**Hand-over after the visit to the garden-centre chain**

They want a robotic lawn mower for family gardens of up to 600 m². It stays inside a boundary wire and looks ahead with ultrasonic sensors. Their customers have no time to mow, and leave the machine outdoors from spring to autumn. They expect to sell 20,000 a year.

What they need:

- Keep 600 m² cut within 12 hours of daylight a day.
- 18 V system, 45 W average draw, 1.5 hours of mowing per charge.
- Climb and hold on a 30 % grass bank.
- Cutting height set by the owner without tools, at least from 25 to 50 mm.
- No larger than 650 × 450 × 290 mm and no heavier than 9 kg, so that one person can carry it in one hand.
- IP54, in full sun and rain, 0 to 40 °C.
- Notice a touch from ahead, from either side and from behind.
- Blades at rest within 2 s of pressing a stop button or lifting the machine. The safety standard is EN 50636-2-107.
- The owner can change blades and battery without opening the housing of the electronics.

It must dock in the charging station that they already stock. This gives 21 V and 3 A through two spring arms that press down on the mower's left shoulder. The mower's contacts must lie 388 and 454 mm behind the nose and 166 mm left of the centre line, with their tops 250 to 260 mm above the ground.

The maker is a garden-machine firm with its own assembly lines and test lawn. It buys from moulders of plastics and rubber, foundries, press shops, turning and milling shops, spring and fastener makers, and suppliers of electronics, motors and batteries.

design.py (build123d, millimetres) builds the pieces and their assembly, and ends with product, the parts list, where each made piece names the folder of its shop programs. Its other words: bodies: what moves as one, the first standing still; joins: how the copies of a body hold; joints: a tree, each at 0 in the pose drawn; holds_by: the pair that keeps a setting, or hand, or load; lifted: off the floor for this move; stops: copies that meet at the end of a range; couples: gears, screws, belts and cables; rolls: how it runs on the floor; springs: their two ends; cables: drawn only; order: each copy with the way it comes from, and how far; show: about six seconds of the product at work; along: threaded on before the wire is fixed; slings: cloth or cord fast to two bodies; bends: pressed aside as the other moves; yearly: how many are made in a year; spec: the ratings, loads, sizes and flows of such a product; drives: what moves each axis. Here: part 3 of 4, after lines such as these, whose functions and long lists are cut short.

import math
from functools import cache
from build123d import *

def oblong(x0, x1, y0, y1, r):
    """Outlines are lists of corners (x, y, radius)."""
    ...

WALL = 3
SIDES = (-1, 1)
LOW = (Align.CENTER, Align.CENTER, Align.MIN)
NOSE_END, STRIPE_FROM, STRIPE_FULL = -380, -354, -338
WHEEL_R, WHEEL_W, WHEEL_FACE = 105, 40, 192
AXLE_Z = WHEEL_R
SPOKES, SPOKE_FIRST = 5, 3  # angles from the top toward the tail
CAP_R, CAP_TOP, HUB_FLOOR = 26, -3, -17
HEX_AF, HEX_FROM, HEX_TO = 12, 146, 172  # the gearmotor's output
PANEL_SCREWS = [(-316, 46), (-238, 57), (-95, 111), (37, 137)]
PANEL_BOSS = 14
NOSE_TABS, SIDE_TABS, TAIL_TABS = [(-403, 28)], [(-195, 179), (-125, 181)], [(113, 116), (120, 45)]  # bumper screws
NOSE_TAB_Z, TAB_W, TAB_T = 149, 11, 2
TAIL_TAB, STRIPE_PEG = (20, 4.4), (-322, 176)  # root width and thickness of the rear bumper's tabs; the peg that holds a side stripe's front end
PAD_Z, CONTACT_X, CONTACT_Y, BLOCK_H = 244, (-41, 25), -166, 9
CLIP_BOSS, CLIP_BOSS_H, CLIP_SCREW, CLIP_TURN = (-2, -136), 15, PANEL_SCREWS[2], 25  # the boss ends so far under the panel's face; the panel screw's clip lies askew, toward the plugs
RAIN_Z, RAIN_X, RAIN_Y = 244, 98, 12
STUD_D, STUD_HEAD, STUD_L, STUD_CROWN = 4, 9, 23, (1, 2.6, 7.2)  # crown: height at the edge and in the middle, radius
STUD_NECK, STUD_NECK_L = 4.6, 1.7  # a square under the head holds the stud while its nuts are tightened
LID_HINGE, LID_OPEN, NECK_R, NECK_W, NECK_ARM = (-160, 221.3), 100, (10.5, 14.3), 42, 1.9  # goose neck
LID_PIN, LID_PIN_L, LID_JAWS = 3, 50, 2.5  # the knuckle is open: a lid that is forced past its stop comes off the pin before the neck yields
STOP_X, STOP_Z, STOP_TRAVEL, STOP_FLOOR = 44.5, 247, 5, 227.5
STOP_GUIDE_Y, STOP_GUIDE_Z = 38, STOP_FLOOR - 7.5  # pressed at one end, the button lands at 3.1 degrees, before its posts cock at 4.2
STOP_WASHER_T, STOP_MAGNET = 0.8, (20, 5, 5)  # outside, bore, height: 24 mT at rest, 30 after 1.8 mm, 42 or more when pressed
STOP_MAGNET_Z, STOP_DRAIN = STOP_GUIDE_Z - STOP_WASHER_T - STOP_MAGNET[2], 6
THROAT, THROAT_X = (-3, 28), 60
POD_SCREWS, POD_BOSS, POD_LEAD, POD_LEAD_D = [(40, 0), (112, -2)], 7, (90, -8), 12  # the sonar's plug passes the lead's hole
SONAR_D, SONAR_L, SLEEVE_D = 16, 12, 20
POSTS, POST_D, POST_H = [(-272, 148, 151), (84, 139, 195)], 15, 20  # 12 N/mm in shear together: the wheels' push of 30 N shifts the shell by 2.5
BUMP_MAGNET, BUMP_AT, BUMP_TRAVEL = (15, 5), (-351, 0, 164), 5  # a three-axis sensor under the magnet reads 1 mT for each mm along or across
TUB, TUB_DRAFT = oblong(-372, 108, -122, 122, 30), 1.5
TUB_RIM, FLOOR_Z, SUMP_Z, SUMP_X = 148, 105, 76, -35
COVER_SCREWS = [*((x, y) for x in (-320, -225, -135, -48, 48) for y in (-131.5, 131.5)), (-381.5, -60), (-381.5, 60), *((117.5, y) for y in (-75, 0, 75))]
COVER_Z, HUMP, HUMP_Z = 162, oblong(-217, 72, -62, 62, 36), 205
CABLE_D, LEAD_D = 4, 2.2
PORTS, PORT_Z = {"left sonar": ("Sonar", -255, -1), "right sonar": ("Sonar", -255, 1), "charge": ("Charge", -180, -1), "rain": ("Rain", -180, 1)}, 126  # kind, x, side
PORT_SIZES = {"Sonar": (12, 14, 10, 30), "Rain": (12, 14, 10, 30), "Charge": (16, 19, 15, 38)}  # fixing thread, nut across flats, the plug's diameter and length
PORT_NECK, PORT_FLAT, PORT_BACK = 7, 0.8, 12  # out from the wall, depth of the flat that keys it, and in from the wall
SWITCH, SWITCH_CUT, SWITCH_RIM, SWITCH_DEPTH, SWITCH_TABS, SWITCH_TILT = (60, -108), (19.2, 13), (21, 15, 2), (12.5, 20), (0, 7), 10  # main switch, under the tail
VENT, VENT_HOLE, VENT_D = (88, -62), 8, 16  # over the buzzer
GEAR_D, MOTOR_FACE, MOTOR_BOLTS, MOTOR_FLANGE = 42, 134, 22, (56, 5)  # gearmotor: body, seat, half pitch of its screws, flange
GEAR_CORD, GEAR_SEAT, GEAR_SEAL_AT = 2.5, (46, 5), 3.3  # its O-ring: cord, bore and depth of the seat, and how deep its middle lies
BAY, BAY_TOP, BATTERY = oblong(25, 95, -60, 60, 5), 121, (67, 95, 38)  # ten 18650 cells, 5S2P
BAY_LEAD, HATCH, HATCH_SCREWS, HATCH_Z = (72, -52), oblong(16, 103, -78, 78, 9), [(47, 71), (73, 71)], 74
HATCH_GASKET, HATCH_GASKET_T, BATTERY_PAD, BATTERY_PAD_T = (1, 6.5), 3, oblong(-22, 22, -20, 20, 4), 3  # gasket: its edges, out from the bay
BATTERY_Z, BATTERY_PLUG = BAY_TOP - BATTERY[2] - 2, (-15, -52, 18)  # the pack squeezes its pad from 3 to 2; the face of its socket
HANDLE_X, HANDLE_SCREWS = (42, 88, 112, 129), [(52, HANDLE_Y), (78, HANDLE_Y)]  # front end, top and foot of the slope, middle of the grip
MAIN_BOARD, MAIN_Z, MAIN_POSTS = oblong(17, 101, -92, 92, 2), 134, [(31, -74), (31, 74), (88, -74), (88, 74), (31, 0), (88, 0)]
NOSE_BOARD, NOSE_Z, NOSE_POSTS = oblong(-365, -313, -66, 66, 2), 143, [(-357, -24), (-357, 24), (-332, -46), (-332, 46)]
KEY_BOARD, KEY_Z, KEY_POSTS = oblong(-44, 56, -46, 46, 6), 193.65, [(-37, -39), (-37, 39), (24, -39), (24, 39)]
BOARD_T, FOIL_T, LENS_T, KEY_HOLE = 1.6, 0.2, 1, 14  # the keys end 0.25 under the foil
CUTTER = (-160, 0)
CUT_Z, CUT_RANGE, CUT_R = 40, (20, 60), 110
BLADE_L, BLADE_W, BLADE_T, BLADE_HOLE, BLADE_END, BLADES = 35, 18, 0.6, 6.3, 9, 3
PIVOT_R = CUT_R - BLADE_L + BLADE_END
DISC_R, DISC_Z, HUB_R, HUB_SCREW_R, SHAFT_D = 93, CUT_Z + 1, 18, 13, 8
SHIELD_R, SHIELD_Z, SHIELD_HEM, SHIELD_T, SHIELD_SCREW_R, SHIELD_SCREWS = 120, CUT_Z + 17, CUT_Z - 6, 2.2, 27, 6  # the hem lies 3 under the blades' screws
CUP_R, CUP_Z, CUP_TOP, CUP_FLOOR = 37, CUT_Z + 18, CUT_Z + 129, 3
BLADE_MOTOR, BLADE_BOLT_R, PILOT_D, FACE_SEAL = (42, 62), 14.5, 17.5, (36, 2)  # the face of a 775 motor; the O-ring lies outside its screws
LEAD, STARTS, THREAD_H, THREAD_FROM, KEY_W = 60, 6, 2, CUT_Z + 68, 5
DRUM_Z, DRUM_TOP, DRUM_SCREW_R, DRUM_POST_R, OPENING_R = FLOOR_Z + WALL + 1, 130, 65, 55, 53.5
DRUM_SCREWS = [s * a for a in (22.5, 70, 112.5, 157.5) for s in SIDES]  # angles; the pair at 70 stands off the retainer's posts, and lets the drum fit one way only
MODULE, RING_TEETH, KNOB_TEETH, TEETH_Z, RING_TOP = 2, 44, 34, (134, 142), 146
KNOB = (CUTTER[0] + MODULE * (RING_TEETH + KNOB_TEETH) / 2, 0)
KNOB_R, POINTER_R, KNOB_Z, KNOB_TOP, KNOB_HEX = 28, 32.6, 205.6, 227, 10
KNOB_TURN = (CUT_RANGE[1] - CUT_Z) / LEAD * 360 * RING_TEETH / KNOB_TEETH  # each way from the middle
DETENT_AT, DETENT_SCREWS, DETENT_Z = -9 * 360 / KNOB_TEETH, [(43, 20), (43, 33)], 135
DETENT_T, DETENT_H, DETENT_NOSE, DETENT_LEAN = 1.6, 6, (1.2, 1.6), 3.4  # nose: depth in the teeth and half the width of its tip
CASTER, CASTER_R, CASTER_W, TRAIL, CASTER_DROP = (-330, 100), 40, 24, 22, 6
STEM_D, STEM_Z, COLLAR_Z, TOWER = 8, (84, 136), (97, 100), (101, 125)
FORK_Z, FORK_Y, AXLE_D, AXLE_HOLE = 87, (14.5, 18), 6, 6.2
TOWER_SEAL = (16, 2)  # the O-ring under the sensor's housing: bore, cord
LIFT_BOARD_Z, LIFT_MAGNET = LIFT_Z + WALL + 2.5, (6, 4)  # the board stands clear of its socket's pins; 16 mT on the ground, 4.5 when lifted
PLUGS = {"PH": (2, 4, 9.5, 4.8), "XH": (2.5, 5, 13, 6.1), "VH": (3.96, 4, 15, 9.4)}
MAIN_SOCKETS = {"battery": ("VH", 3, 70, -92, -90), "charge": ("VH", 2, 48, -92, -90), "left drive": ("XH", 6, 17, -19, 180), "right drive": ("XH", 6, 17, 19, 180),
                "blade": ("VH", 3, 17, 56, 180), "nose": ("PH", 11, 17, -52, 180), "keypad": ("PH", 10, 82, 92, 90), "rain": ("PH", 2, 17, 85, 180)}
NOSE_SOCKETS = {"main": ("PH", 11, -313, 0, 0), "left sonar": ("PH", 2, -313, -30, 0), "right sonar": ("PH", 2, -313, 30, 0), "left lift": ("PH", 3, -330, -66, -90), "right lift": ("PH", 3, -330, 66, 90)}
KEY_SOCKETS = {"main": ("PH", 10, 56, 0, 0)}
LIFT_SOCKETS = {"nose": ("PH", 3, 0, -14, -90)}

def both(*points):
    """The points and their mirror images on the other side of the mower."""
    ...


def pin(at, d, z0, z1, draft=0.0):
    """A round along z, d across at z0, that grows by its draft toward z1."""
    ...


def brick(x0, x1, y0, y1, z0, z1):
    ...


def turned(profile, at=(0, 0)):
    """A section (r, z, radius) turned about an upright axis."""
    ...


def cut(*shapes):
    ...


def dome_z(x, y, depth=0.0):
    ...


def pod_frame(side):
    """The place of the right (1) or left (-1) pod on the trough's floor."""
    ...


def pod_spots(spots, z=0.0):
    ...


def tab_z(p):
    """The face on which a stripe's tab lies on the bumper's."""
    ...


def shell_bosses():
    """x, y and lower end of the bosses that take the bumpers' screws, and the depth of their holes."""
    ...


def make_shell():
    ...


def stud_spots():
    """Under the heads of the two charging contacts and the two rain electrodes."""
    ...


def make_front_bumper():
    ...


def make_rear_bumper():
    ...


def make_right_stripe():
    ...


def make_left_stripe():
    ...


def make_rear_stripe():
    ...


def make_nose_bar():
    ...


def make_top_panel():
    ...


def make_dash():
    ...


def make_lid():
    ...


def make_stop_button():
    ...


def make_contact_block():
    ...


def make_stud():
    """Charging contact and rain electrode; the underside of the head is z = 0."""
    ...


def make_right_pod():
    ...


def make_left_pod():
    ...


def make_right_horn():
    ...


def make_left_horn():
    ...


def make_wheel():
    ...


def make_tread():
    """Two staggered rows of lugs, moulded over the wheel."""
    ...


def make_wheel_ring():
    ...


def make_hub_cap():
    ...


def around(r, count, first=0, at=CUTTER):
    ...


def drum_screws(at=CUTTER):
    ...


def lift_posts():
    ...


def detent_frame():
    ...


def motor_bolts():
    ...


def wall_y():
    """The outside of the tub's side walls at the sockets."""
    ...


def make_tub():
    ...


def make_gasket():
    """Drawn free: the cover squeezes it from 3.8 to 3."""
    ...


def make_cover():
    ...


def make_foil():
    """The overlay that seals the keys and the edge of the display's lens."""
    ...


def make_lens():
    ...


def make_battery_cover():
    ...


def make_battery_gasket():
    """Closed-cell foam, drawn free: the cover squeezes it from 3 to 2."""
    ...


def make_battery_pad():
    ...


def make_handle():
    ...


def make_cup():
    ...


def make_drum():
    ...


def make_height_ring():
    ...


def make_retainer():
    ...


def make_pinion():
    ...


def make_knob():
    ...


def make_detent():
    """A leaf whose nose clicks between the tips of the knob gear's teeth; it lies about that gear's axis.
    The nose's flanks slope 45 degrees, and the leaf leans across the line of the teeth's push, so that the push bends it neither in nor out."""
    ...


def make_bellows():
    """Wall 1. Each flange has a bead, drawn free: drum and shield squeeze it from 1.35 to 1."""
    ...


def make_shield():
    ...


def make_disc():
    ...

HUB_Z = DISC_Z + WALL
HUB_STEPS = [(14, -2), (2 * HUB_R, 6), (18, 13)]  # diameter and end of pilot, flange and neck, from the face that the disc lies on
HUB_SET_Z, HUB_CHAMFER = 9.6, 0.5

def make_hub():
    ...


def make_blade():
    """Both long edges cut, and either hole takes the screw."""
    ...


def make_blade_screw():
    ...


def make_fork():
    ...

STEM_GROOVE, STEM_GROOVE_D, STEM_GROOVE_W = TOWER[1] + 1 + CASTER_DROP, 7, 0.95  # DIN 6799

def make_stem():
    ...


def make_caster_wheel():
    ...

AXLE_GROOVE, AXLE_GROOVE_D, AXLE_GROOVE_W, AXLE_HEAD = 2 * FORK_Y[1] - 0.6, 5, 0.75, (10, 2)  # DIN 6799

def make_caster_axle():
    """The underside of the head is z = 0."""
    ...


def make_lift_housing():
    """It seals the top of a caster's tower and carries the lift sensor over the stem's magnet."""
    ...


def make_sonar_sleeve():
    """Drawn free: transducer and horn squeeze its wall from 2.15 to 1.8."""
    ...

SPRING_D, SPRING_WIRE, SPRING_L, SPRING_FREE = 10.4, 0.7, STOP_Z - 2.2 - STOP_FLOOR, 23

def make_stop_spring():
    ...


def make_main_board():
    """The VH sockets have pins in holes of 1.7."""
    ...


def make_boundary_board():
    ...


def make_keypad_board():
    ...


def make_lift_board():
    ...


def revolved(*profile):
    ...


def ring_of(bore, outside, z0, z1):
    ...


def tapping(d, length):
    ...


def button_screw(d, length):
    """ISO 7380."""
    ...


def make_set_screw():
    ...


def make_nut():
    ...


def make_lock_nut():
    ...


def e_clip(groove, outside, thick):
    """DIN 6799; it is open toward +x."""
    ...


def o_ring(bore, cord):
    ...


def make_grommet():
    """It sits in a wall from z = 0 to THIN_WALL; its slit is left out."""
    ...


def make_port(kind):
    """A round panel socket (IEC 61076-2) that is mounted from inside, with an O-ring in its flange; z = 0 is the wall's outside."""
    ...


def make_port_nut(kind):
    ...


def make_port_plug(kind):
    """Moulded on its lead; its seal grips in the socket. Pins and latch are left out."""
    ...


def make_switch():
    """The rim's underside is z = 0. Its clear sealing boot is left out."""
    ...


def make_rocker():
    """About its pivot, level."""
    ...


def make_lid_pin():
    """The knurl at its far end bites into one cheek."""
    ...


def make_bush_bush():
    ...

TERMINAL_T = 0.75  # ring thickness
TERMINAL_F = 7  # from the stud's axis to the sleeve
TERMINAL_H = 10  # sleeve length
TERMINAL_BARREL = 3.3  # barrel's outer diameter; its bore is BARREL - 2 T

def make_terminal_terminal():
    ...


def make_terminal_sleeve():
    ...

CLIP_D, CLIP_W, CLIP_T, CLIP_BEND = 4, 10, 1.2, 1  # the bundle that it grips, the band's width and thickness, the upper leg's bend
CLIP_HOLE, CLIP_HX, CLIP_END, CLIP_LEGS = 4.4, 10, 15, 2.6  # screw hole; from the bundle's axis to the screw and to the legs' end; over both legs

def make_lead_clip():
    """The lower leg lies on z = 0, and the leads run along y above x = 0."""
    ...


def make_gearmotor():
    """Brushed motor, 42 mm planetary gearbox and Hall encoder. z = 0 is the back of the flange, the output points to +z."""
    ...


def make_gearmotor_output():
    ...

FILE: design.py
def make_blade_motor():
    """Brushless, with two sealed ball bearings; it stands on z = 0 with its shaft down."""
    d, length = BLADE_MOTOR
    with BuildPart() as case:
        add(turned([(0, -2), (PILOT_D / 2, -2), (PILOT_D / 2, 0), (d / 2, 0), (d / 2, length, 2), (0, length)]))
        cut(pin((0, 0), SHAFT_D + 0.1, -2, 20), *(pin(p, 4, 0, 8) for p in around(BLADE_BOLT_R, 4, 45, (0, 0))))
    return case.part


SHAFT_END = HUB_Z + HUB_STEPS[0][1] - CUP_Z - CUP_FLOOR


def make_blade_shaft():
    """The set screw drives the hub by the flat; a screw and washer in the end keep it from dropping."""
    end = SHAFT_END
    with BuildPart() as shaft:
        add(turned([(0, end), (SHAFT_D / 2 - 0.5, end), (SHAFT_D / 2 - 0.01, end + 0.5), (SHAFT_D / 2 - 0.01, 20), (0, 20)]))
        cut(brick(SHAFT_D / 2 - 0.5, 5, -5, 5, end, end + 15), pin((0, 0), 4, end, end + 9))
    return shaft.part


def make_battery():
    length, width, high = BATTERY
    with BuildPart() as pack:
        Box(length, width, high, align=LOW)
        fillet(pack.edges(), 5)
        x, y, z = BATTERY_PLUG
        add(brick(x - 8, x + 8, y - 3.5, 1 - width / 2, z - 12, z))
        cut(brick(x - 6.5, x + 6.5, y - 2.3, y + 2.3, z - 7, z))
    return pack.part


def make_battery_plug():
    with BuildPart() as plug:
        add([brick(-7.5, 7.5, -3, 3, 0, 10), brick(-6.52, 6.52, -2.32, 2.32, -6.8, 0)])
    return plug.part


def make_sonar():
    return revolved((0, 0), (SONAR_D / 2, 0, 0.6), (SONAR_D / 2, SONAR_L), (0, SONAR_L))


def socket_part(series, ways):
    """A JST side-entry socket with its plug in it; the wires leave at x = 0 toward +x."""
    pitch, ends, depth, high = PLUGS[series]
    half = (pitch * (ways - 1) + ends) / 2
    with BuildPart() as socket:
        add([brick(-depth, -2, -half, half, 0, high), brick(-2, 0, 0.6 - half, half - 0.6, 0.6, high - 0.6)])
        cut(brick(-5, -2, -0.6, 0.6, high - 0.6, high))
    return socket.part


def make_buffer_plate():
    with BuildPart() as plate:
        add([pin((0, 0), POST_D - 0.6, 0, 1.5), pin((0, 0), 4, 0, -10)])
    return plate.part


def make_buffer_rubber():
    return revolved(*oblong(0, POST_D / 2, 1.5, POST_H - 1.5, 0))


# ---------------------------------------------------------------- places

DOWN = Rot(180, 0, 0)
OUT = {s: Rot(-90 * s, 0, 0) for s in SIDES}  # turns +z toward that side
WHEEL_AT = [Pos(0, s * WHEEL_FACE, AXLE_Z) * Rot(0, SPOKE_FIRST - 90, 0) * OUT[s] for s in SIDES]
DRIVE_AT = [Pos(0, s * MOTOR_FACE, AXLE_Z) * OUT[s] for s in SIDES]
CUTTER_AT, KNOB_AT = Pos(*CUTTER), Pos(*KNOB)
CASTER_AT = [Pos(*p) for p in both(CASTER)]
LIFT_AT = [Pos(*p) * Rot(0, 0, 90 - 90 * s) for p, s in zip(both(CASTER), SIDES)]
PIVOT_AT = [CUTTER_AT * Rot(0, 0, 360 * k / BLADES) * Pos(PIVOT_R, 0) for k in range(BLADES)]
SONAR_AT = [pod_frame(s) * Pos(THROAT_X, s * THROAT[0], THROAT[1]) * Rot(0, 90, 0) for s in SIDES]
POST_AT = [Pos(*p) for p in both(*POSTS)]
WASHER_T = 0.8
STUD_UNDER = [Pos(*p[:2], (PAD_Z if k < 2 else RAIN_Z) - WALL - WASHER_T) for k, p in enumerate(stud_spots())]
BATTERY_AT = Pos((BAY[0][0] + BAY[1][0]) / 2, 0, BATTERY_Z)
NUT_H, TERMINAL_END = 3.2, (TERMINAL_F + TERMINAL_H, 0, TERMINAL_BARREL / 2)
TERMINAL_AT = [at * Pos(0, 0, -NUT_H) * Rot(0, 0, a) * DOWN for at, a in zip(STUD_UNDER, (0, 180, 120, 135))]  # each between two nuts, so that no plastic lies in the contact
PANEL_UNDER = [Pos(*p, dome_z(*p) - PANEL_BOSS - WALL) for p in both(*PANEL_SCREWS)]
CLIP_SEATS = [k for k, p in enumerate(both(*PANEL_SCREWS)) if p in both(CLIP_SCREW)]
CLIP_UNDER = Pos(*CLIP_BOSS, dome_z(*CLIP_BOSS) - CLIP_BOSS_H - CLIP_LEGS)
CLIP_AT = [at * Pos(-CLIP_HX, 0) for at in (*(PANEL_UNDER[k] * Rot(0, 0, s * (90 - CLIP_TURN)) * DOWN for k, s in zip(CLIP_SEATS, SIDES)), CLIP_UNDER * Rot(0, 0, CLIP_TURN))]
POST_UNDER = [Pos(x, y, z - (WALL if x < 0 else 2.2)) * DOWN for x, y, z in both(*POSTS)]
PORT_AT = {use: Pos(x, s * wall_y(), PORT_Z) * Rot(-s * (90 + TUB_DRAFT), 0, 0) for use, (_, x, s) in PORTS.items()}
SWITCH_AT = Pos(*SWITCH, SUMP_Z) * DOWN
ROCKER_AT = SWITCH_AT * Pos(0, 0, SWITCH_RIM[2] / 2)
BOARDS = [("Main board-1", Pos(0, 0, MAIN_Z), MAIN_SOCKETS), ("Boundary board-1", Pos(0, 0, NOSE_Z), NOSE_SOCKETS), ("Keypad board-1", Pos(0, 0, KEY_Z), KEY_SOCKETS),
          *((f"Lift board-{k + 1}", at * Pos(0, 0, LIFT_BOARD_Z), LIFT_SOCKETS) for k, at in enumerate(LIFT_AT))]
SOCKETS = [(f"{series}{ways} socket", board_name, use, at * Pos(x, y, BOARD_T) * Rot(0, 0, turn)) for board_name, at, table in BOARDS for use, (series, ways, x, y, turn) in table.items()]


def sockets(series, ways):
    part = socket_part(series, ways)
    return [at * part for name, _, _, at in SOCKETS if name == f"{series}{ways} socket"]


def ports(make, *kinds):
    return [PORT_AT[use] * make(kind) for use, (kind, _, _) in PORTS.items() if kind in kinds]


def placed(part, spots, turn=Location()):
    return [(p if isinstance(p, Location) else Pos(*p)) * turn * part for p in spots]


def level(spots, z):
    return [(p[0], p[1], z) for p in spots]


if __name__ == "__main__":
    big, small, long_small, m4 = tapping(3.5, 13), tapping(2.9, 9.5), tapping(2.9, 13), button_screw(4, 8)
    magnet = lambda d, high: revolved(*oblong(0, d / 2, 0, high, 0))
    assembly = Compound(children=[
        Location() * make_tub(),  # Tub-1
        Location() * make_gasket(),  # Gasket-1
        Location() * make_cover(),  # Cover-1
        *placed(big, level(COVER_SCREWS, TUB_RIM + WALL)),  # Cover screw
        Pos(*BAY_LEAD, BAY_TOP) * make_grommet(),  # Open grommet-1
        *ports(make_port, "Sonar"),  # Sonar socket
        *ports(make_port, "Rain"),  # Rain socket
        *ports(make_port, "Charge"),  # Charge socket
        *ports(make_port_nut, "Sonar", "Rain"),  # Small socket nut
        *ports(make_port_nut, "Charge"),  # Large socket nut
        *ports(make_port_plug, "Sonar"),  # Sonar plug
        *ports(make_port_plug, "Rain"),  # Rain plug
        *ports(make_port_plug, "Charge"),  # Charge plug
        SWITCH_AT * make_switch(),  # Main switch-1
        ROCKER_AT * Rot(0, -SWITCH_TILT, 0) * make_rocker(),  # Main switch rocker-1
        Pos(*VENT, COVER_Z) * revolved(*oblong(0, VENT_D / 2, 0, 0.3, 0)),  # Vent-1
        Pos(0, 0, HUMP_Z - LENS_T) * make_lens(),  # Display lens-1
        Pos(0, 0, HUMP_Z) * make_foil(),  # Keypad foil-1
        *placed(make_gearmotor(), DRIVE_AT),  # Gearmotor
        *placed(make_gearmotor_output(), WHEEL_AT, Pos(0, 0, MOTOR_FACE - WHEEL_FACE)),  # Gearmotor output
        *placed(o_ring(GEAR_D, GEAR_CORD), DRIVE_AT, Pos(0, 0, -GEAR_SEAL_AT)),  # Gearmotor seal
        *placed(tapping(3.5, 16), [Pos(x, s * (MOTOR_FACE + MOTOR_FLANGE[1]), z) * OUT[s] for s in SIDES for x, z in motor_bolts()]),  # Gearmotor screw
        *placed(make_wheel(), WHEEL_AT),  # Wheel
        *placed(make_tread(), WHEEL_AT),  # Tread
        *placed(make_wheel_ring(), WHEEL_AT),  # Wheel ring
        *placed(make_hub_cap(), WHEEL_AT),  # Hub cap
        *placed(ring_of(5.3, 15, 0, 1), WHEEL_AT, Pos(0, 0, HUB_FLOOR)),  # Wheel washer
        *placed(button_screw(5, 12), WHEEL_AT, Pos(0, 0, HUB_FLOOR + 1)),  # Wheel screw
        BATTERY_AT * make_battery(),  # Battery-1
        BATTERY_AT * Pos(*BATTERY_PLUG) * make_battery_plug(),  # Battery plug-1
        BATTERY_AT * Pos(0, 0, BAY_TOP - BATTERY_Z - BATTERY_PAD_T) * make_battery_pad(),  # Battery pad-1
        Pos(0, 0, HATCH_Z) * make_battery_gasket(),  # Battery gasket-1
        Location() * make_battery_cover(),  # Battery cover-1
        *placed(big, level(both(*HATCH_SCREWS), HATCH_Z - WALL), DOWN),  # Battery screw
        Location() * make_handle(),  # Handle-1
        *placed(big, level(both(*HANDLE_SCREWS), SUMP_Z - WALL), DOWN),  # Handle screw
        CUTTER_AT * make_bellows(),  # Bellows-1
        CUTTER_AT * make_drum(),  # Drum-1
        *placed(big, level(drum_screws(), DRUM_Z + WALL)),  # Drum screw
        CUTTER_AT * make_cup(),  # Motor cup-1
        CUTTER_AT * make_height_ring(),  # Height ring-1
        CUTTER_AT * make_retainer(),  # Retainer-1
        *placed(big, level(around(DRUM_POST_R, 3, 60), DRUM_TOP + 4.5)),  # Retainer screw
        KNOB_AT * make_pinion(),  # Knob gear-1
        KNOB_AT * Pos(0, 0, HUMP_Z + 2.4) * o_ring(15, 2),  # Knob seal-1
        KNOB_AT * make_knob(),  # Knob-1
        KNOB_AT * Pos(0, 0, KNOB_TOP - 3.5) * big,  # Knob screw-1
        detent_frame() * make_detent(),  # Detent-1
        *placed(small, [detent_frame() * Pos(*p, DETENT_Z + DETENT_T) for p in DETENT_SCREWS]),  # Detent screw
        CUTTER_AT * Pos(0, 0, CUP_Z + CUP_FLOOR) * make_blade_motor(),  # Blade motor-1
        CUTTER_AT * Pos(0, 0, CUP_Z + CUP_FLOOR) * make_blade_shaft(),  # Blade motor shaft-1
        CUTTER_AT * Pos(0, 0, CUP_Z + CUP_FLOOR - 0.375 * FACE_SEAL[1]) * o_ring(*FACE_SEAL),  # Blade motor seal-1
        *placed(button_screw(4, 10), level(around(BLADE_BOLT_R, 4, 45), CUP_Z), DOWN),  # Blade motor screw
        CUTTER_AT * make_shield(),  # Shield-1

        *placed(big, level(around(SHIELD_SCREW_R, SHIELD_SCREWS), SHIELD_Z - SHIELD_T), DOWN),  # Shield screw
        CUTTER_AT * Pos(0, 0, HUB_Z) * make_hub(),  # Blade hub-1
        CUTTER_AT * Pos(SHAFT_D / 2 + 4.5, 0, HUB_Z + HUB_SET_Z) * Rot(0, 90, 0) * make_set_screw(),  # Hub set screw-1
        CUTTER_AT * Pos(0, 0, HUB_Z + HUB_STEPS[0][1]) * ring_of(4.3, 12, -1, 0),  # Hub washer-1
        CUTTER_AT * Pos(0, 0, HUB_Z + HUB_STEPS[0][1] - 1) * DOWN * m4,  # Hub screw-1
        CUTTER_AT * make_disc(),  # Disc-1
        *placed(m4, level(around(HUB_SCREW_R, 3, 60), DISC_Z), DOWN),  # Disc screw
        *placed(ring_of(4, 5, -6, 0), PIVOT_AT, Pos(0, 0, DISC_Z) * DOWN),  # Disc insert
        *placed(make_blade(), PIVOT_AT, Pos(BLADE_L / 2 - BLADE_END, 0, CUT_Z)),  # Blade
        *placed(make_blade_screw(), PIVOT_AT, Pos(0, 0, DISC_Z)),  # Blade screw
        *placed(make_bush_bush(), [*(at * Pos(0, 0, TOWER[0]) * DOWN for at in CASTER_AT), *(at * Pos(0, 0, TOWER[1]) for at in CASTER_AT)]),  # Caster bush
        *placed(make_fork(), CASTER_AT),  # Caster fork
        *placed(make_stem(), CASTER_AT),  # Caster stem
        *placed(e_clip(STEM_GROOVE_D, 14, 0.9), CASTER_AT, Pos(0, 0, STEM_GROOVE + 0.02)),  # Stem clip
        *placed(magnet(*LIFT_MAGNET), CASTER_AT, Pos(0, 0, STEM_Z[1])),  # Lift magnet
        *placed(make_caster_wheel(), CASTER_AT, Pos(TRAIL, 0, CASTER_R) * OUT[1]),  # Caster wheel
        *placed(make_caster_axle(), CASTER_AT, Pos(TRAIL, 0.45 - FORK_Y[1], CASTER_R) * OUT[1]),  # Caster axle
        *placed(e_clip(AXLE_GROOVE_D, 11, 0.7), CASTER_AT, Pos(TRAIL, 0.47 - FORK_Y[1] + AXLE_GROOVE, CASTER_R) * OUT[1]),  # Axle clip
        *placed(o_ring(*TOWER_SEAL), CASTER_AT, Pos(0, 0, 120.8)),  # Tower seal
        *placed(make_lift_housing(), LIFT_AT),  # Lift housing
        *placed(make_lift_board(), LIFT_AT, Pos(0, 0, LIFT_BOARD_Z)),  # Lift board
        *placed(long_small, level(lift_posts(), LIFT_BOARD_Z + BOARD_T)),  # Lift screw
        Pos(0, 0, MAIN_Z) * make_main_board(),  # Main board-1
        Pos(0, 0, NOSE_Z) * make_boundary_board(),  # Boundary board-1
        Pos(0, 0, KEY_Z) * make_keypad_board(),  # Keypad board-1
        *placed(small, [*level(MAIN_POSTS, MAIN_Z + BOARD_T), *level(NOSE_POSTS, NOSE_Z + BOARD_T)]),  # Board screw
        *placed(small, level(KEY_POSTS, KEY_Z), DOWN),  # Keypad screw
        *sockets("VH", 3),  # VH3 socket
        *sockets("VH", 2),  # VH2 socket
        *sockets("XH", 6),  # XH6 socket
        *sockets("PH", 11),  # PH11 socket
        *sockets("PH", 10),  # PH10 socket
        *sockets("PH", 3),  # PH3 socket
        *sockets("PH", 2),  # PH2 socket
        *placed(make_buffer_plate(), POST_AT),  # Post foot
        *placed(make_buffer_rubber(), POST_AT),  # Post rubber
        *placed(make_buffer_plate(), POST_AT, Pos(0, 0, POST_H) * DOWN),  # Post head
        *placed(ring_of(4, 5, -8, 0), POST_AT, Pos(0, 0, POST_H) * DOWN),  # Post insert
        *placed(ring_of(4.3, 9, 0, WASHER_T), POST_UNDER),  # Post washer
        *placed(make_lock_nut(), POST_UNDER, Pos(0, 0, WASHER_T)),  # Post nut
        Location() * make_shell(),  # Shell-1
        Pos(*BUMP_AT) * magnet(*BUMP_MAGNET),  # Bump magnet-1
        *placed(ring_of(STOP_MAGNET[1], STOP_MAGNET[0], 0, STOP_MAGNET[2]), both((STOP_X, STOP_GUIDE_Y, STOP_MAGNET_Z))),  # Stop magnet
        Location() * make_front_bumper(),  # Front bumper-1
        Location() * make_rear_bumper(),  # Rear bumper-1
        Location() * make_left_stripe(),  # Left stripe-1
        Location() * make_right_stripe(),  # Right stripe-1
        Location() * make_rear_stripe(),  # Rear stripe-1
        Location() * make_nose_bar(),  # Nose bar-1
        *placed(big, [(x, y, z - WALL - TAB_T * (x > NOSE_END)) for x, y, z, _ in shell_bosses() if x < 0], DOWN),  # Bumper screw
        *placed(tapping(3.5, 16), [(*p, tab_z(p) - TAIL_TAB[1]) for p in both(*TAIL_TABS)], DOWN),  # Tail screw
        Location() * make_top_panel(),  # Top panel-1
        *placed(big, [at * Pos(0, 0, -CLIP_LEGS * (k in CLIP_SEATS)) for k, at in enumerate(PANEL_UNDER)], DOWN),  # Panel screw
        *placed(make_lead_clip(), CLIP_AT),  # Lead clip
        CLIP_UNDER * DOWN * big,  # Clip screw-1
        Location() * make_dash(),  # Dash-1
        Location() * make_lid(),  # Lid-1
        Pos(LID_HINGE[0], -LID_PIN_L / 2, LID_HINGE[1]) * OUT[1] * make_lid_pin(),  # Lid pin-1
        Location() * make_stop_button(),  # Stop button-1
        *placed(make_stop_spring(), both((STOP_X, STOP_GUIDE_Y, STOP_FLOOR))),  # Stop spring
        *placed(ring_of(3.7, 11, -STOP_WASHER_T, 0), both((STOP_X, STOP_GUIDE_Y, STOP_GUIDE_Z))),  # Stop washer
        *placed(tapping(3.5, 16), both((STOP_X, STOP_GUIDE_Y, STOP_MAGNET_Z)), DOWN),  # Stop screw
        Location() * make_contact_block(),  # Contact block-1
        *placed(make_stud(), stud_spots()),  # Contact stud
        *placed(make_terminal_terminal(), TERMINAL_AT),  # Ring terminal
        *placed(make_terminal_sleeve(), TERMINAL_AT),  # Terminal sleeve
        *placed(ring_of(4.3, 9, 0, WASHER_T), STUD_UNDER),  # Stud washer
        *placed(make_nut(), STUD_UNDER, DOWN),  # Stud nut
        *placed(make_lock_nut(), TERMINAL_AT, Pos(0, 0, TERMINAL_T)),  # Terminal nut
        pod_frame(-1) * make_left_pod(),  # Left pod-1
        pod_frame(1) * make_right_pod(),  # Right pod-1
        pod_frame(-1) * make_left_horn(),  # Left horn-1
        pod_frame(1) * make_right_horn(),  # Right horn-1
        *placed(make_sonar_sleeve(), SONAR_AT),  # Sonar sleeve
        *placed(make_sonar(), SONAR_AT),  # Sonar
        *placed(small, pod_spots(POD_SCREWS, -POD_BOSS - WALL), DOWN),  # Pod screw
    ])


# ---------------------------------------------------------------- the product

BLACK, DARK, LIME, RUBBER = "#262628 plastic", "#1c1c1e plastic", "#a4cc2c plastic", "black rubber"
STAINLESS = {"material": "stainless steel 304", "finish": "stainless steel"}


def copies(name, count, first=1):
    return [f"{name}-{k}" for k in range(first, first + count)]


def made(material, finish, *names, **more):
    return {name: {"folder": name.lower().replace(" ", "_"), "material": material, "finish": finish, **more} for name in names}


def bought(what, *names, **more):
    return {name: {"bought": what, **more} for name in names}


def thread(male, d, pitch, start, end):
    return {"male": male, "d": d, "pitch": pitch, "from": list(start), "to": list(end)}


def put(names, way=(0, 0, 1), travel=30, **more):
    return {"put": [names] if isinstance(names, str) else list(names), "from": list(way), "travel": travel, **more}


def group(name, first, *steps):
    return {"group": name, "steps": [{"put": [first] if isinstance(first, str) else first}, *steps]}


def way_of(place, way=(0, 0, 1)):
    return tuple((place * Pos(*way)).position - place.position)


SOCKET_COPIES = [f"{name}-{[s[0] for s in SOCKETS[:k + 1]].count(name)}" for k, (name, *_) in enumerate(SOCKETS)]


def fitted_board(name):
    return group(name, name, put([copy for copy, s in zip(SOCKET_COPIES, SOCKETS) if s[1] == name], travel=12))


def mouth(board_name, use, leaving=False, along=0.0):
    """Where a cable meets its plug, and its direction there."""
    name, _, _, at = next(s for s in SOCKETS if s[1:3] == (board_name, use))
    return ["frame", tuple((at * Pos(0, along, PLUGS[name[:2]][3] / 2)).position), way_of(at, (1 if leaving else -1, 0, 0))]


def cable(d, finish, *through):
    return {"d": d, "finish": finish, "through": [p if isinstance(p[0], str) else ["frame", *p] for p in through]}


def harness(start, end, places, *way):
    """From plug to plug, each pin to the pin of the same number. places: where the leads lie along the plugs; way: points, headings, and how the leads lie side by side there."""
    return [cable(1.2, finish, mouth(*start, True, along), *((tuple(Vector(p) + Vector(spread) * along), heading) for p, heading, spread in way), mouth(*end, along=along)) for finish, along in zip((RED, RUBBER, WHITE), places)]


def port_end(use, outside, dx=0.0):
    """Where a lead enters its plug outside the tub, or leaves the socket inside it, and its direction there."""
    at = PORT_AT[use]
    return tuple((at * Pos(dx, 0, PORT_NECK + PORT_SIZES[PORTS[use][0]][3] if outside else -PORT_BACK)).position), way_of(at, BELOW)


def sonar_cable(s, use):
    """From the transducer down through pod and shell, with a loop that lets the shell float, to its plug."""
    pod, x = pod_frame(s), PORTS[use][1]
    on_pod = lambda p, way: (tuple((pod * Pos(p[0], s * p[1], p[2])).position), way_of(pod, way))
    return cable(3, RUBBER, on_pod((THROAT_X + SONAR_L, *THROAT), BEHIND), on_pod((*POD_LEAD, 12), BELOW), on_pod((*POD_LEAD, -3), BELOW),
                 ((x + 15, s * 152, 166), (0, s, -0.3)), ((x + 4, s * 176, 141), BELOW), port_end(use, True))


def through_clip(k, way, dx):
    """Both ends of a lead's way through a clip; way: along the clip's own y."""
    return [(tuple((CLIP_AT[k] * Pos(dx, end * way * CLIP_W / 2, CLIP_D / 2 + CLIP_T)).position), way_of(CLIP_AT[k], (0, way, 0))) for end in SIDES]


def stud_lead(k, finish, use, *way):
    """From a stud's terminal, inboard of the wheel and through the clip on that side, to its plug."""
    at, dx, (_, x, s) = TERMINAL_AT[k], LEAD_D * (k % 2 - 0.5), PORTS[use]
    out = abs(port_end(use, True)[0][1]) + 5 * LEAD_D
    ahead = [((x + 16 + dx, s * (out - 18), 162), (-0.6, 0.7 * s, -0.7)), ((x + 2 + dx, s * out, 137), BELOW)]
    return cable(LEAD_D, finish, (tuple((at * Pos(*TERMINAL_END)).position), way_of(at, BEHIND)), *way, *through_clip(s > 0, -s, dx), *ahead, port_end(use, True, dx))


def battery_way(dx, dy):
    """From the pack's plug, with a loop that lets the pack out of the bay, through the grommet and out under the main board."""
    (x, y, z), (gx, gy) = (BATTERY_AT * Pos(*BATTERY_PLUG) * Pos(0, 0, 10)).position, BAY_LEAD
    way = [((x, y, z), ABOVE), ((x + 13.5, gy, z), BELOW), ((x + 13.5, gy, z - 16), BELOW), ((gx, gy, z - 16), ABOVE), ((gx, gy, BAY_TOP + 2), ABOVE), ((gx, gy - 7.5, 130), (0, -1, 0)), ((gx - 2, -88, 124), (-0.2, -1, -0.1))]
    return [((p[0] + dx, p[1] + dy, p[2]), heading) for p, heading in way]


def into_battery_socket(along):
    return ((MAIN_SOCKETS["battery"][2] + along, -108, 131), ABOVE), mouth("Main board-1", "battery", along=along)


def switch_tab(k, way):
    """The leads' push-on receptacles are left out."""
    return tuple((SWITCH_AT * Pos(SWITCH_TABS[k], 0, -SWITCH_DEPTH[1])).position), way


ABOVE, BELOW, AHEAD, BEHIND = (0, 0, 1), (0, 0, -1), (-1, 0, 0), (1, 0, 0)
BOTH = list(enumerate(zip(SIDES, ("left", "right"), ("Left", "Right")), 1))
GEARMOTOR = "planetary gear motor 42 mm, 18 V 20 W, 169:1, 33 rpm, 4.5 N m, Hall encoder, sealed output flange with 12 mm hexagon"
SPINDLE = "brushless motor 42 mm, 18 V 50 W, 2900 rpm, 0.16 N m at 4 A, 0.7 ohm, sealed ball bearings, 8 mm shaft with flat and M4 end"
BUFFER = "rubber buffer mount 15 x 20 M4, two studs 10 mm, 40 Shore A"
ROCKER = "sealed rocker switch 21 x 15, IP65, cut-out 19.2 x 13, 1-pole, 10 A"
PORT_TYPES = {"Sonar": "M8, three ways, 3 A", "Rain": "M8, four ways, 3 A", "Charge": "M12, A-coded, four ways, 4 A"}
PORT_PITCH = {12: 1, 16: 1.5}
PORT_COPIES = {"left sonar": ("Sonar socket-1", "Small socket nut-1", "Sonar plug-1"), "right sonar": ("Sonar socket-2", "Small socket nut-2", "Sonar plug-2"),
               "charge": ("Charge socket-1", "Large socket nut-1", "Charge plug-1"), "rain": ("Rain socket-1", "Small socket nut-3", "Rain plug-1")}
TERMINAL = "crimp ring terminal M4, red, 0.5-1.5 mm2"
RED, WHITE = "#c0281e rubber", "#e0e0e0 rubber"

product = {
    "name": "Robotic lawn mower, 600 m2, with ultrasonic pods",
    "yearly": 20000,
    "pieces": {
        **made("ASA", BLACK, "Shell", "Top panel", "Lid", "Left pod", "Right pod", "Left horn", "Right horn", "Contact block"),
        **made("PP", BLACK, "Front bumper", "Rear bumper", "Wheel", "Hub cap", "Shield", "Caster wheel"),
        **made("ASA", LIME, "Left stripe", "Right stripe", "Rear stripe", "Dash"),
        **made("PP", LIME, "Wheel ring", "Nose bar"),
        **made("ASA", "#ee3b30 plastic", "Stop button"),
        **made("ABS", DARK, "Tub", "Cover", "Battery cover", "Lift housing", "Knob"),
        **made("PP-GF30", DARK, "Motor cup", "Handle", "Retainer"),
        **made("PA6-GF30", DARK, "Disc", "Caster fork"),
        **made("acetal (POM)", DARK, "Drum", "Height ring"),
        **made("acetal (POM)", "white plastic", "Detent", flexible=True),
        **made("PA6", "white plastic", "Knob gear"),
        **made("TPE", "#222224 rubber", "Tread"),
        **made("silicone", WHITE, "Gasket"),
        **made("rubber EPDM", RUBBER, "Bellows", "Sonar sleeve"),
        **made("foam", "dark grey foam", "Battery pad", "Battery gasket"),
        **made("PET", "dark grey plastic", "Keypad foil"),
        **made("PC", "clear", "Display lens"),
        **made("aluminium 6061-T6", "aluminium", "Blade hub", threads=[*(thread(False, 4, 0.7, (*p, 0), (*p, HUB_STEPS[1][1])) for p in around(HUB_SCREW_R, 3, 60, (0, 0))), thread(False, 4, 0.7, (SHAFT_D / 2, 0, HUB_SET_Z), (HUB_STEPS[2][0] / 2, 0, HUB_SET_Z))]),
        **made("stainless steel 420", "stainless steel", "Blade"),
        **made("stainless steel 304", "stainless steel", "Caster stem", "Caster axle", "Blade screw", "Stop spring"),
        **made("brass C260", "nickel", "Contact stud", threads=[thread(True, STUD_D, 0.7, (0, 0, -STUD_NECK_L - 0.7), (0, 0, -STUD_L))]),
        **made("FR4", "green", "Main board", "Boundary board", "Keypad board", "Lift board"),
        **bought(GEARMOTOR, "Gearmotor", finish="dark grey paint", material="steel", grams=590),
        **bought(GEARMOTOR, "Gearmotor output", finish="steel", material="steel", grams=50, threads=[thread(False, 5, 0.8, (0, 0, HEX_TO - MOTOR_FACE), (0, 0, HEX_TO - MOTOR_FACE - 12))]),
        **bought(SPINDLE, "Blade motor", finish="black paint", material="steel", grams=420, threads=[thread(False, 4, 0.7, (*p, 0), (*p, 8)) for p in around(BLADE_BOLT_R, 4, 45, (0, 0))]),
        **bought(SPINDLE, "Blade motor shaft", finish="steel", material="steel", grams=14, threads=[thread(False, 4, 0.7, (0, 0, SHAFT_END), (0, 0, SHAFT_END + 9))]),
        **bought("lithium-ion pack 18 V 4 Ah, 5S2P 18650, with protection board, fuse, thermistor and three-way socket", "Battery", finish="#2a5caa plastic", grams=500),
        **bought("keyed three-way battery plug, 15 A", "Battery plug", material="PA6", finish="yellow plastic", grams=2),
        **{f"{kind} socket": {"bought": f"sealed panel socket {PORT_TYPES[kind]}, IP67, mounted from the rear, with lead and JST plug", "material": "brass", "finish": "nickel", "grams": d * d / 16,
                              "threads": [thread(True, d, PORT_PITCH[d], (0, 0, -WALL), (0, 0, PORT_NECK))]} for kind, (d, *_) in PORT_SIZES.items()},
        **{f"{size} socket nut": {"bought": f"flat panel nut M{d} x {pitch}", "material": "brass", "finish": "nickel", "grams": d / 8, "threads": [thread(False, d, pitch, (0, 0, 0), (0, 0, 3))]} for size, (d, pitch) in zip(("Small", "Large"), PORT_PITCH.items())},
        **{f"{kind} plug": {"bought": f"sealed push-in plug {PORT_TYPES[kind]}, IP67, moulded on its lead", "material": "PA6", "finish": "black plastic", "grams": d * d / 25} for kind, (_, _, d, _) in PORT_SIZES.items()},
        **bought(ROCKER, "Main switch", material="PA6", finish="black plastic", grams=3),
        **bought(ROCKER, "Main switch rocker", material="PA6", finish="black plastic", grams=1),
        **bought("sealed ultrasonic transducer 16 mm, 40 kHz", "Sonar", finish="black paint", material="aluminium", grams=4),
        **bought(BUFFER, "Post foot", material="zinc steel", finish="zinc steel", grams=2.9, threads=[thread(True, 4, 0.7, (0, 0, 0), (0, 0, -10))]),
        **bought(BUFFER, "Post rubber", material="rubber, 40 shore a", finish="black", grams=3.3, flexible=True),
        **bought(BUFFER, "Post head", material="zinc steel", finish="zinc steel", grams=2.9, threads=[thread(True, 4, 0.7, (0, 0, 0), (0, 0, -10))]),
        **bought("TAPPING 3.5x13", "Cover screw", "Battery screw", "Handle screw", "Drum screw", "Retainer screw", "Knob screw", "Shield screw", "Bumper screw", "Panel screw", "Clip screw", **STAINLESS),
        **bought("TAPPING 3.5x16", "Gearmotor screw", "Tail screw", "Stop screw", **STAINLESS),
        **bought("TAPPING 2.9x9.5", "Detent screw", "Board screw", "Keypad screw", "Pod screw", **STAINLESS),
        **bought("TAPPING 2.9x13", "Lift screw", **STAINLESS),
        # The next four kinds of screw, and the blade screws, carry a locking patch that is not drawn
        **bought("ISO7380 M5x12", "Wheel screw", **STAINLESS),
        **bought("ISO7380 M4x10", "Blade motor screw", **STAINLESS),
        **bought("ISO7380 M4x8", "Disc screw", "Hub screw", **STAINLESS),
        **bought("ISO4026 M4x5", "Hub set screw", **STAINLESS),
        **bought("ISO4032 M4", "Stud nut", **STAINLESS),
        **bought("ISO10511 M4", "Post nut", "Terminal nut", **STAINLESS),
        **bought("ISO7089 M4", "Post washer", "Stud washer", **STAINLESS),
        **bought("hinge pin for plastics 3 x 50, knurled at one end", "Lid pin", **STAINLESS),  # the knurl's crests are 3.25 across and are drawn as they sit
        **bought("large washer ISO 7093 M4 x 12", "Hub washer", **STAINLESS),
        **bought("DIN6799 7", "Stem clip", **STAINLESS),
        **bought("DIN6799 5", "Axle clip", **STAINLESS),
        **bought("large washer ISO 7093 M5 x 15", "Wheel washer", **STAINLESS),
        **bought("large washer ISO 7093 M3.5 x 11", "Stop washer", **STAINLESS),
        **bought("INSERT M4x6", "Disc insert"),
        **bought("INSERT M4x8", "Post insert"),
        **bought("ring magnet 20 x 5 x 5, magnetised along, neodymium", "Stop magnet", material="neodymium", finish="nickel", grams=11),
        **bought("MAGNET 15x5", "Bump magnet"),  # the disc magnets: south pole down
        **bought("MAGNET 6x4", "Lift magnet"),
        **bought("ORING 42x2.5", "Gearmotor seal"),
        **bought("ORING 36x2", "Blade motor seal"),
        **bought("ORING 15x2", "Knob seal"),
        **bought("ORING 16x2", "Tower seal"),
        **bought("flanged plain bush 8 x 10 x 10, flange 15, plastic", "Caster bush", material="acetal with solid lubricant", finish="dark grey plastic", grams=0.55),
        **bought("split oval rubber grommet for a slot of 19 x 8, 1.5 mm panel", "Open grommet", material="rubber", finish=RUBBER, grams=1, flexible=True),
        **bought("nylon P-clip 4 mm, 10 wide, M4, black", "Lead clip", material="PA6", finish="black plastic", grams=0.55, flexible=True),
        **bought("self-adhesive vent and sound membrane 16 mm on a PET carrier", "Vent", material="PET", finish="white plastic", grams=0.1),
        **bought(TERMINAL, "Ring terminal", material="copper, tinned", finish="tin", grams=0.56),
        **bought(TERMINAL, "Terminal sleeve", material="pvc", finish="red plastic", grams=0.08),
        **{name: {"bought": f"JST {name[:2]} side-entry socket, {name[2:-7]} ways, with its plug", "material": "PA6", "finish": "white plastic", "grams": 1.5} for name, *_ in SOCKETS},
    },
    "bodies": {
        "frame": ["Tub-1"],
        **{f"{side} wheel": [f"{name}-{k}" for name in ("Wheel", "Tread", "Wheel ring", "Hub cap", "Wheel washer", "Wheel screw", "Gearmotor output")] for k, (_, side, _) in BOTH},
        "carrier": ["Motor cup-1", "Bellows-1", "Blade motor-1", "Blade motor seal-1", "Shield-1", *copies("Blade motor screw", 4), *copies("Shield screw", SHIELD_SCREWS)],
        "spindle": ["Blade motor shaft-1", "Blade hub-1", "Hub set screw-1", "Hub washer-1", "Hub screw-1", "Disc-1", *copies("Disc screw", 3), *copies("Disc insert", BLADES), *copies("Blade screw", BLADES)],
        **{f"blade {k}": [f"Blade-{k}"] for k in range(1, BLADES + 1)},
        "ring": ["Height ring-1"],
        "knob": ["Knob gear-1", "Knob-1", "Knob screw-1"],
        **{f"{side} caster": [f"{name}-{k}" for name in ("Caster fork", "Caster stem", "Stem clip", "Lift magnet", "Caster axle", "Axle clip")] for k, (_, side, _) in BOTH},
        **{f"{side} caster wheel": [f"Caster wheel-{k}"] for k, (_, side, _) in BOTH},
        "lid": ["Lid-1"],
        "stop": ["Stop button-1", *copies("Stop magnet", 2), *copies("Stop washer", 2), *copies("Stop screw", 2)],
        "rocker": ["Main switch rocker-1"],
    },
    "joins": [  # every weld is ultrasonic, PP to PP
        *([f"{a}-{k}", f"{b}-{k}", how] for k in (1, 2) for a, b, how in (("Tread", "Wheel", "overmould"), ("Wheel ring", "Wheel", "weld"), ("Hub cap", "Wheel", "snap"), ("Caster fork", "Caster stem", "overmould"), ("Lift magnet", "Caster stem", "glue"), ("Sonar", "Sonar sleeve", "press"))),
        *([f"{Side} horn-1", f"{Side} pod-1", "glue"] for _, (_, _, Side) in BOTH),
        *([f"Sonar sleeve-{k}", f"{Side} horn-1", "press"] for k, (_, _, Side) in BOTH),
        *([name, "Tub-1", "press"] for name in copies("Caster bush", 4)),  # should one work loose, the stem's collar and clip keep it in
        *([plug, port, "press"] for port, _, plug in PORT_COPIES.values()), ["Battery plug-1", "Battery-1", "press"], ["Main switch-1", "Tub-1", "snap"],
        *([name, "Disc-1", "press"] for name in copies("Disc insert", BLADES)),  # knurled and set hot
        *([name, "Shell-1", "press"] for name in copies("Post insert", 4)),  # knurled and set hot
        *([copy, s[1], "solder"] for copy, s in zip(SOCKET_COPIES, SOCKETS)),
        ["Bump magnet-1", "Shell-1", "glue"], ["Dash-1", "Top panel-1", "glue"], ["Nose bar-1", "Front bumper-1", "weld"],
        ["Lid pin-1", "Top panel-1", "press"], ["Display lens-1", "Cover-1", "glue"], ["Keypad foil-1", "Cover-1", "glue"], ["Vent-1", "Cover-1", "glue"], ["Battery pad-1", "Tub-1", "glue"], ["Battery gasket-1", "Battery cover-1", "glue"],
    ],
    "joints": [
        *({"name": f"{side} wheel", "type": "hinge", "on": "frame", "moves": f"{side} wheel", "at": [0, s * HEX_FROM, AXLE_Z], "axis": [0, -1, 0]} for _, (s, side, _) in BOTH),
        {"name": "knob", "type": "hinge", "on": "frame", "moves": "knob", "at": [*KNOB, HUMP_Z], "axis": ABOVE, "range": [-KNOB_TURN, KNOB_TURN], "holds_by": ["Detent-1", "Knob gear-1"]},
        {"name": "height ring", "type": "hinge", "on": "frame", "moves": "ring", "at": [*CUTTER, TEETH_Z[0]], "axis": ABOVE},
        {"name": "cutting height", "type": "slide", "on": "frame", "moves": "carrier", "at": [*CUTTER, DRUM_Z], "axis": ABOVE, "range": [z - CUT_Z for z in CUT_RANGE]},
        {"name": "blade spindle", "type": "hinge", "on": "carrier", "moves": "spindle", "at": [*CUTTER, CUP_Z], "axis": ABOVE},
        *({"name": f"blade {k}", "type": "hinge", "on": "spindle", "moves": f"blade {k}", "at": [at.position.X, at.position.Y, CUT_Z], "axis": ABOVE} for k, at in enumerate(PIVOT_AT, 1)),
        *({"name": f"{side} caster", "type": "turn-slide", "on": "frame", "moves": f"{side} caster", "at": [CASTER[0], s * CASTER[1], TOWER[0]], "axis": ABOVE, "range": [-CASTER_DROP, 0], "lifted": True, "holds_by": "load"} for _, (s, side, _) in BOTH),
        *({"name": f"{side} caster wheel", "type": "hinge", "on": f"{side} caster", "moves": f"{side} caster wheel", "at": [CASTER[0] + TRAIL, s * CASTER[1], CASTER_R], "axis": [0, -1, 0]} for _, (s, side, _) in BOTH),
        {"name": "lid", "type": "hinge", "on": "frame", "moves": "lid", "at": [LID_HINGE[0], 0, LID_HINGE[1]], "axis": [0, -1, 0], "range": [0, LID_OPEN], "holds_by": "hand"},
        {"name": "stop", "type": "slide", "on": "frame", "moves": "stop", "at": [STOP_X, 0, STOP_FLOOR], "axis": BELOW, "range": [0, STOP_TRAVEL]},
        {"name": "main switch", "type": "hinge", "on": "frame", "moves": "rocker", "at": list(ROCKER_AT.position), "axis": [0, -1, 0], "range": [0, 2 * SWITCH_TILT], "holds_by": ["Main switch-1", "Main switch rocker-1"]},
    ],
    "stops": [
        *({"joint": "knob", "at": s * KNOB_TURN, "between": ["Knob-1", "Cover-1"]} for s in SIDES),
        *({"joint": "lid", "at": at, "between": ["Lid-1", "Top panel-1"]} for at in (0, LID_OPEN)),
        {"joint": "stop", "at": 0, "between": ["Stop washer-1", "Top panel-1"]}, {"joint": "stop", "at": STOP_TRAVEL, "between": ["Stop button-1", "Top panel-1"]},
        *({"joint": f"{side} caster.slide", "at": 0, "between": [f"Caster stem-{k}", f"Caster bush-{k}"]} for k, (_, side, _) in BOTH),
        *({"joint": f"{side} caster.slide", "at": -CASTER_DROP, "between": [f"Stem clip-{k}", f"Caster bush-{k + 2}"]} for k, (_, side, _) in BOTH),
    ],
    "couples": [
        {"follows": "height ring", "drive": "knob", "ratio": -KNOB_TEETH / RING_TEETH, "between": ["Height ring-1", "Knob gear-1"]},
        {"follows": "cutting height", "drive": "height ring", "ratio": -LEAD / 360, "between": ["Motor cup-1", "Height ring-1"], "starts": STARTS},
    ],
    "bends": [["Detent-1", "Knob gear-1"]],
    "slings": [["Bellows-1", "frame", "carrier"]],  # a rubber bellows that folds and is never taut
    "springs": [{"copy": f"Stop spring-{k}", "from": ["frame", [STOP_X, s * STOP_GUIDE_Y, STOP_FLOOR]], "to": ["stop", [STOP_X, s * STOP_GUIDE_Y, STOP_FLOOR + SPRING_L]]} for k, (s, _, _) in BOTH],
    "rolls": {"along": AHEAD, "wheels": [[f"{side} {joint}", f"{piece}-{k}"] for k, (_, side, _) in BOTH for joint, piece in (("wheel", "Tread"), ("caster wheel", "Caster wheel"))]},
    "drives": [
        *({"joint": f"{side} wheel", "by": [f"Gearmotor-{k}", f"Gearmotor output-{k}"], "rated": 4.5, "peak": 8, "speed": 198} for k, (_, side, _) in BOTH),
        {"joint": "blade spindle", "by": ["Blade motor-1", "Blade motor shaft-1"], "rated": 0.16, "peak": 0.19, "speed": 17400},
    ],
    # 18 V: battery (21 V full) -> plug -> main switch -> 10 A fuse -> main board. One transistor cuts all three motors: either stop channel opens it directly, the controller on lift or tilt.
    #   Behind it an H-bridge for each wheel motor (1.6 A, limit 2.9 A, XH plugs) and a bridge of six MOSFETs with a shunt for the blade motor (4 A, limit 5 A, VH plug).
    #   Brakes: two relays drop with that transistor, or with the supply. One shorts the blade motor through two resistors and stops the disc in 1.5 s; the other shorts both wheel motors.
    #   Charge: contacts (21 V 3 A) -> M12 plug -> 4 A fuse, transistor, shunt and diode -> battery. The controller charges only from 0 to 45 C, and ends at 0.2 A.
    # 5 V 1 A: step-down converter on the main board, fed by battery or contacts -> relays, gate drivers, wheel encoders, and by a harness each the boundary board (coils, sonars at 100 V
    #   peak to peak through their transformers, and at 3.3 V the bump sensor and both lift boards) and the keypad board (keys, display, two stop channels).
    #   A missing or reversed magnet, a shell that is off or sits high, and an unplugged keypad all read as stop.
    # 3.3 V 0.5 A: regulator on the main board -> controller, inertial sensor, radio, current amplifiers, rain electrodes.
    "cables": [
        *(cable(CABLE_D, RUBBER, port_end(f"{side} sonar", False), ((-262, s * 70, 136), (-0.3, -s, 0.2)), mouth("Boundary board-1", f"{side} sonar")) for _, (s, side, _) in BOTH),
        cable(CABLE_D, RUBBER, port_end("charge", False), ((-160, -94, 128), BEHIND), ((0, -108, 140), BEHIND), ((MAIN_SOCKETS["charge"][2] - 18, -110, 140), BEHIND), mouth("Main board-1", "charge")),
        cable(CABLE_D, RUBBER, port_end("rain", False), ((-160, 94, 128), BEHIND), ((-40, 86, 137), BEHIND), mouth("Main board-1", "rain")),
        cable(LEAD_D, RED, *battery_way(-2.3, 0), ((SWITCH[0], SWITCH[1], 110), BELOW), switch_tab(0, BELOW)), cable(LEAD_D, RED, switch_tab(1, ABOVE), *into_battery_socket(-4)),
        cable(LEAD_D, RUBBER, *battery_way(2.3, 0), *into_battery_socket(4)), cable(1, WHITE, *battery_way(0, 0), *into_battery_socket(0)),
        *(sonar_cable(s, f"{side} sonar") for _, (s, side, _) in BOTH),
        *(stud_lead(k, finish, "charge", ((-10 + 4 * k, -158, 225), (0.4 - 0.7 * k, 1, -1)), *through_clip(2, 1, LEAD_D * (k - 0.5))) for k, finish in enumerate((RED, RUBBER))),
        stud_lead(2, WHITE, "rain", ((83, 16, 227), (-0.2, 1, -0.5)), ((77, 44, 214), (-0.2, 1, -0.3)), ((54, 72, 210), (-1, 0.4, 0))), stud_lead(3, WHITE, "rain", ((80, 38, 226), (-0.3, 1, -0.5)), ((56, 74, 213), (-1, 0.4, 0))),
        *(cable(4, RUBBER, ((0, s * 16, AXLE_Z + 18), ABOVE), mouth("Main board-1", f"{side} drive")) for _, (s, side, _) in BOTH),
        cable(5, RUBBER, ["carrier", (CUTTER[0] - 12, -6, CUP_Z + CUP_FLOOR + BLADE_MOTOR[1]), ABOVE], ["carrier", (CUTTER[0] - 16, -8, 150), ABOVE], ((CUTTER[0] + 22, 20, 196), (1, 0.6, 0)), ((-85, 42, 186), (1, 0.1, -0.4)), ((-25, 50, 147), (1, 0.1, -0.4)), mouth("Main board-1", "blade")),
        *harness(("Boundary board-1", "main"), ("Main board-1", "nose"), (-10, -8, 2), ((-240, -66, 140), (1, -0.6, 0), (0, 0.7, 0)), ((-160, -80, 138), BEHIND, (0, 0, 0.7)), ((-50, -68, 142), (1, 0.3, 0), (0, -0.7, 0))),
        # The keypad's harness is the cover's only tie. It lies in a loop of 400 under the hump, so that the cover is plugged in while it stands beside the tub.
        *harness(("Keypad board-1", "main"), ("Main board-1", "keypad"), (-9, -7, 2), ((62, 0, 187), BELOW, (0, 1, 0)), ((40, -8, 176), (-1, -0.5, 0), (0, 0, 0.7)), ((-20, -36, 176), AHEAD, (0, 0, 0.7)), ((-48, -4, 176), (0, 1, 0), (0, 0, 0.7)),
                 ((-16, 28, 174), (1, 0.3, -0.2), (0, 0, 0.7)), ((48, 46, 155), (1, 0.8, -0.1), (0, 0, 0.6)), ((76, 88, 153), (0.2, 1, 0), (-0.7, 0, 0)), ((80, 106, 145), BELOW, (-0.9, 0, 0))),
        *(lead for k, (s, side, _) in BOTH for lead in harness((f"Lift board-{k}", "nose"), ("Boundary board-1", f"{side} lift"), (-2, 2, 0), ((CASTER[0], s * 76, 149), (0, -s, -0.2), (0, 0, 0.7)))),
    ],
    "order": [
        {"put": ["Tub-1"]},
        put(copies("Caster bush", 2), BELOW), put(copies("Caster bush", 2, 3)), put("Open grommet-1"), put("Battery pad-1", BELOW, 60), put(["Main switch-1", "Main switch rocker-1"], BELOW),
        *(step for use, (port, nut, _) in PORT_COPIES.items() for step in (put(port, path=[way_of(PORT_AT[use], (0, 0, -14)), [0, 0, 40]]), put(nut, way_of(PORT_AT[use]), 15))),
        *(step for k, (s, _, _) in BOTH for step in (put(f"Gearmotor seal-{k}", (0, s, 0)), put([f"Gearmotor-{k}", f"Gearmotor output-{k}"], (0, s, 0), 140), put(copies("Gearmotor screw", 4, 4 * k - 3), (0, s, 0)))),
        put("Bellows-1", travel=100), put("Drum-1", travel=70), put(copies("Drum screw", len(DRUM_SCREWS)), travel=60),
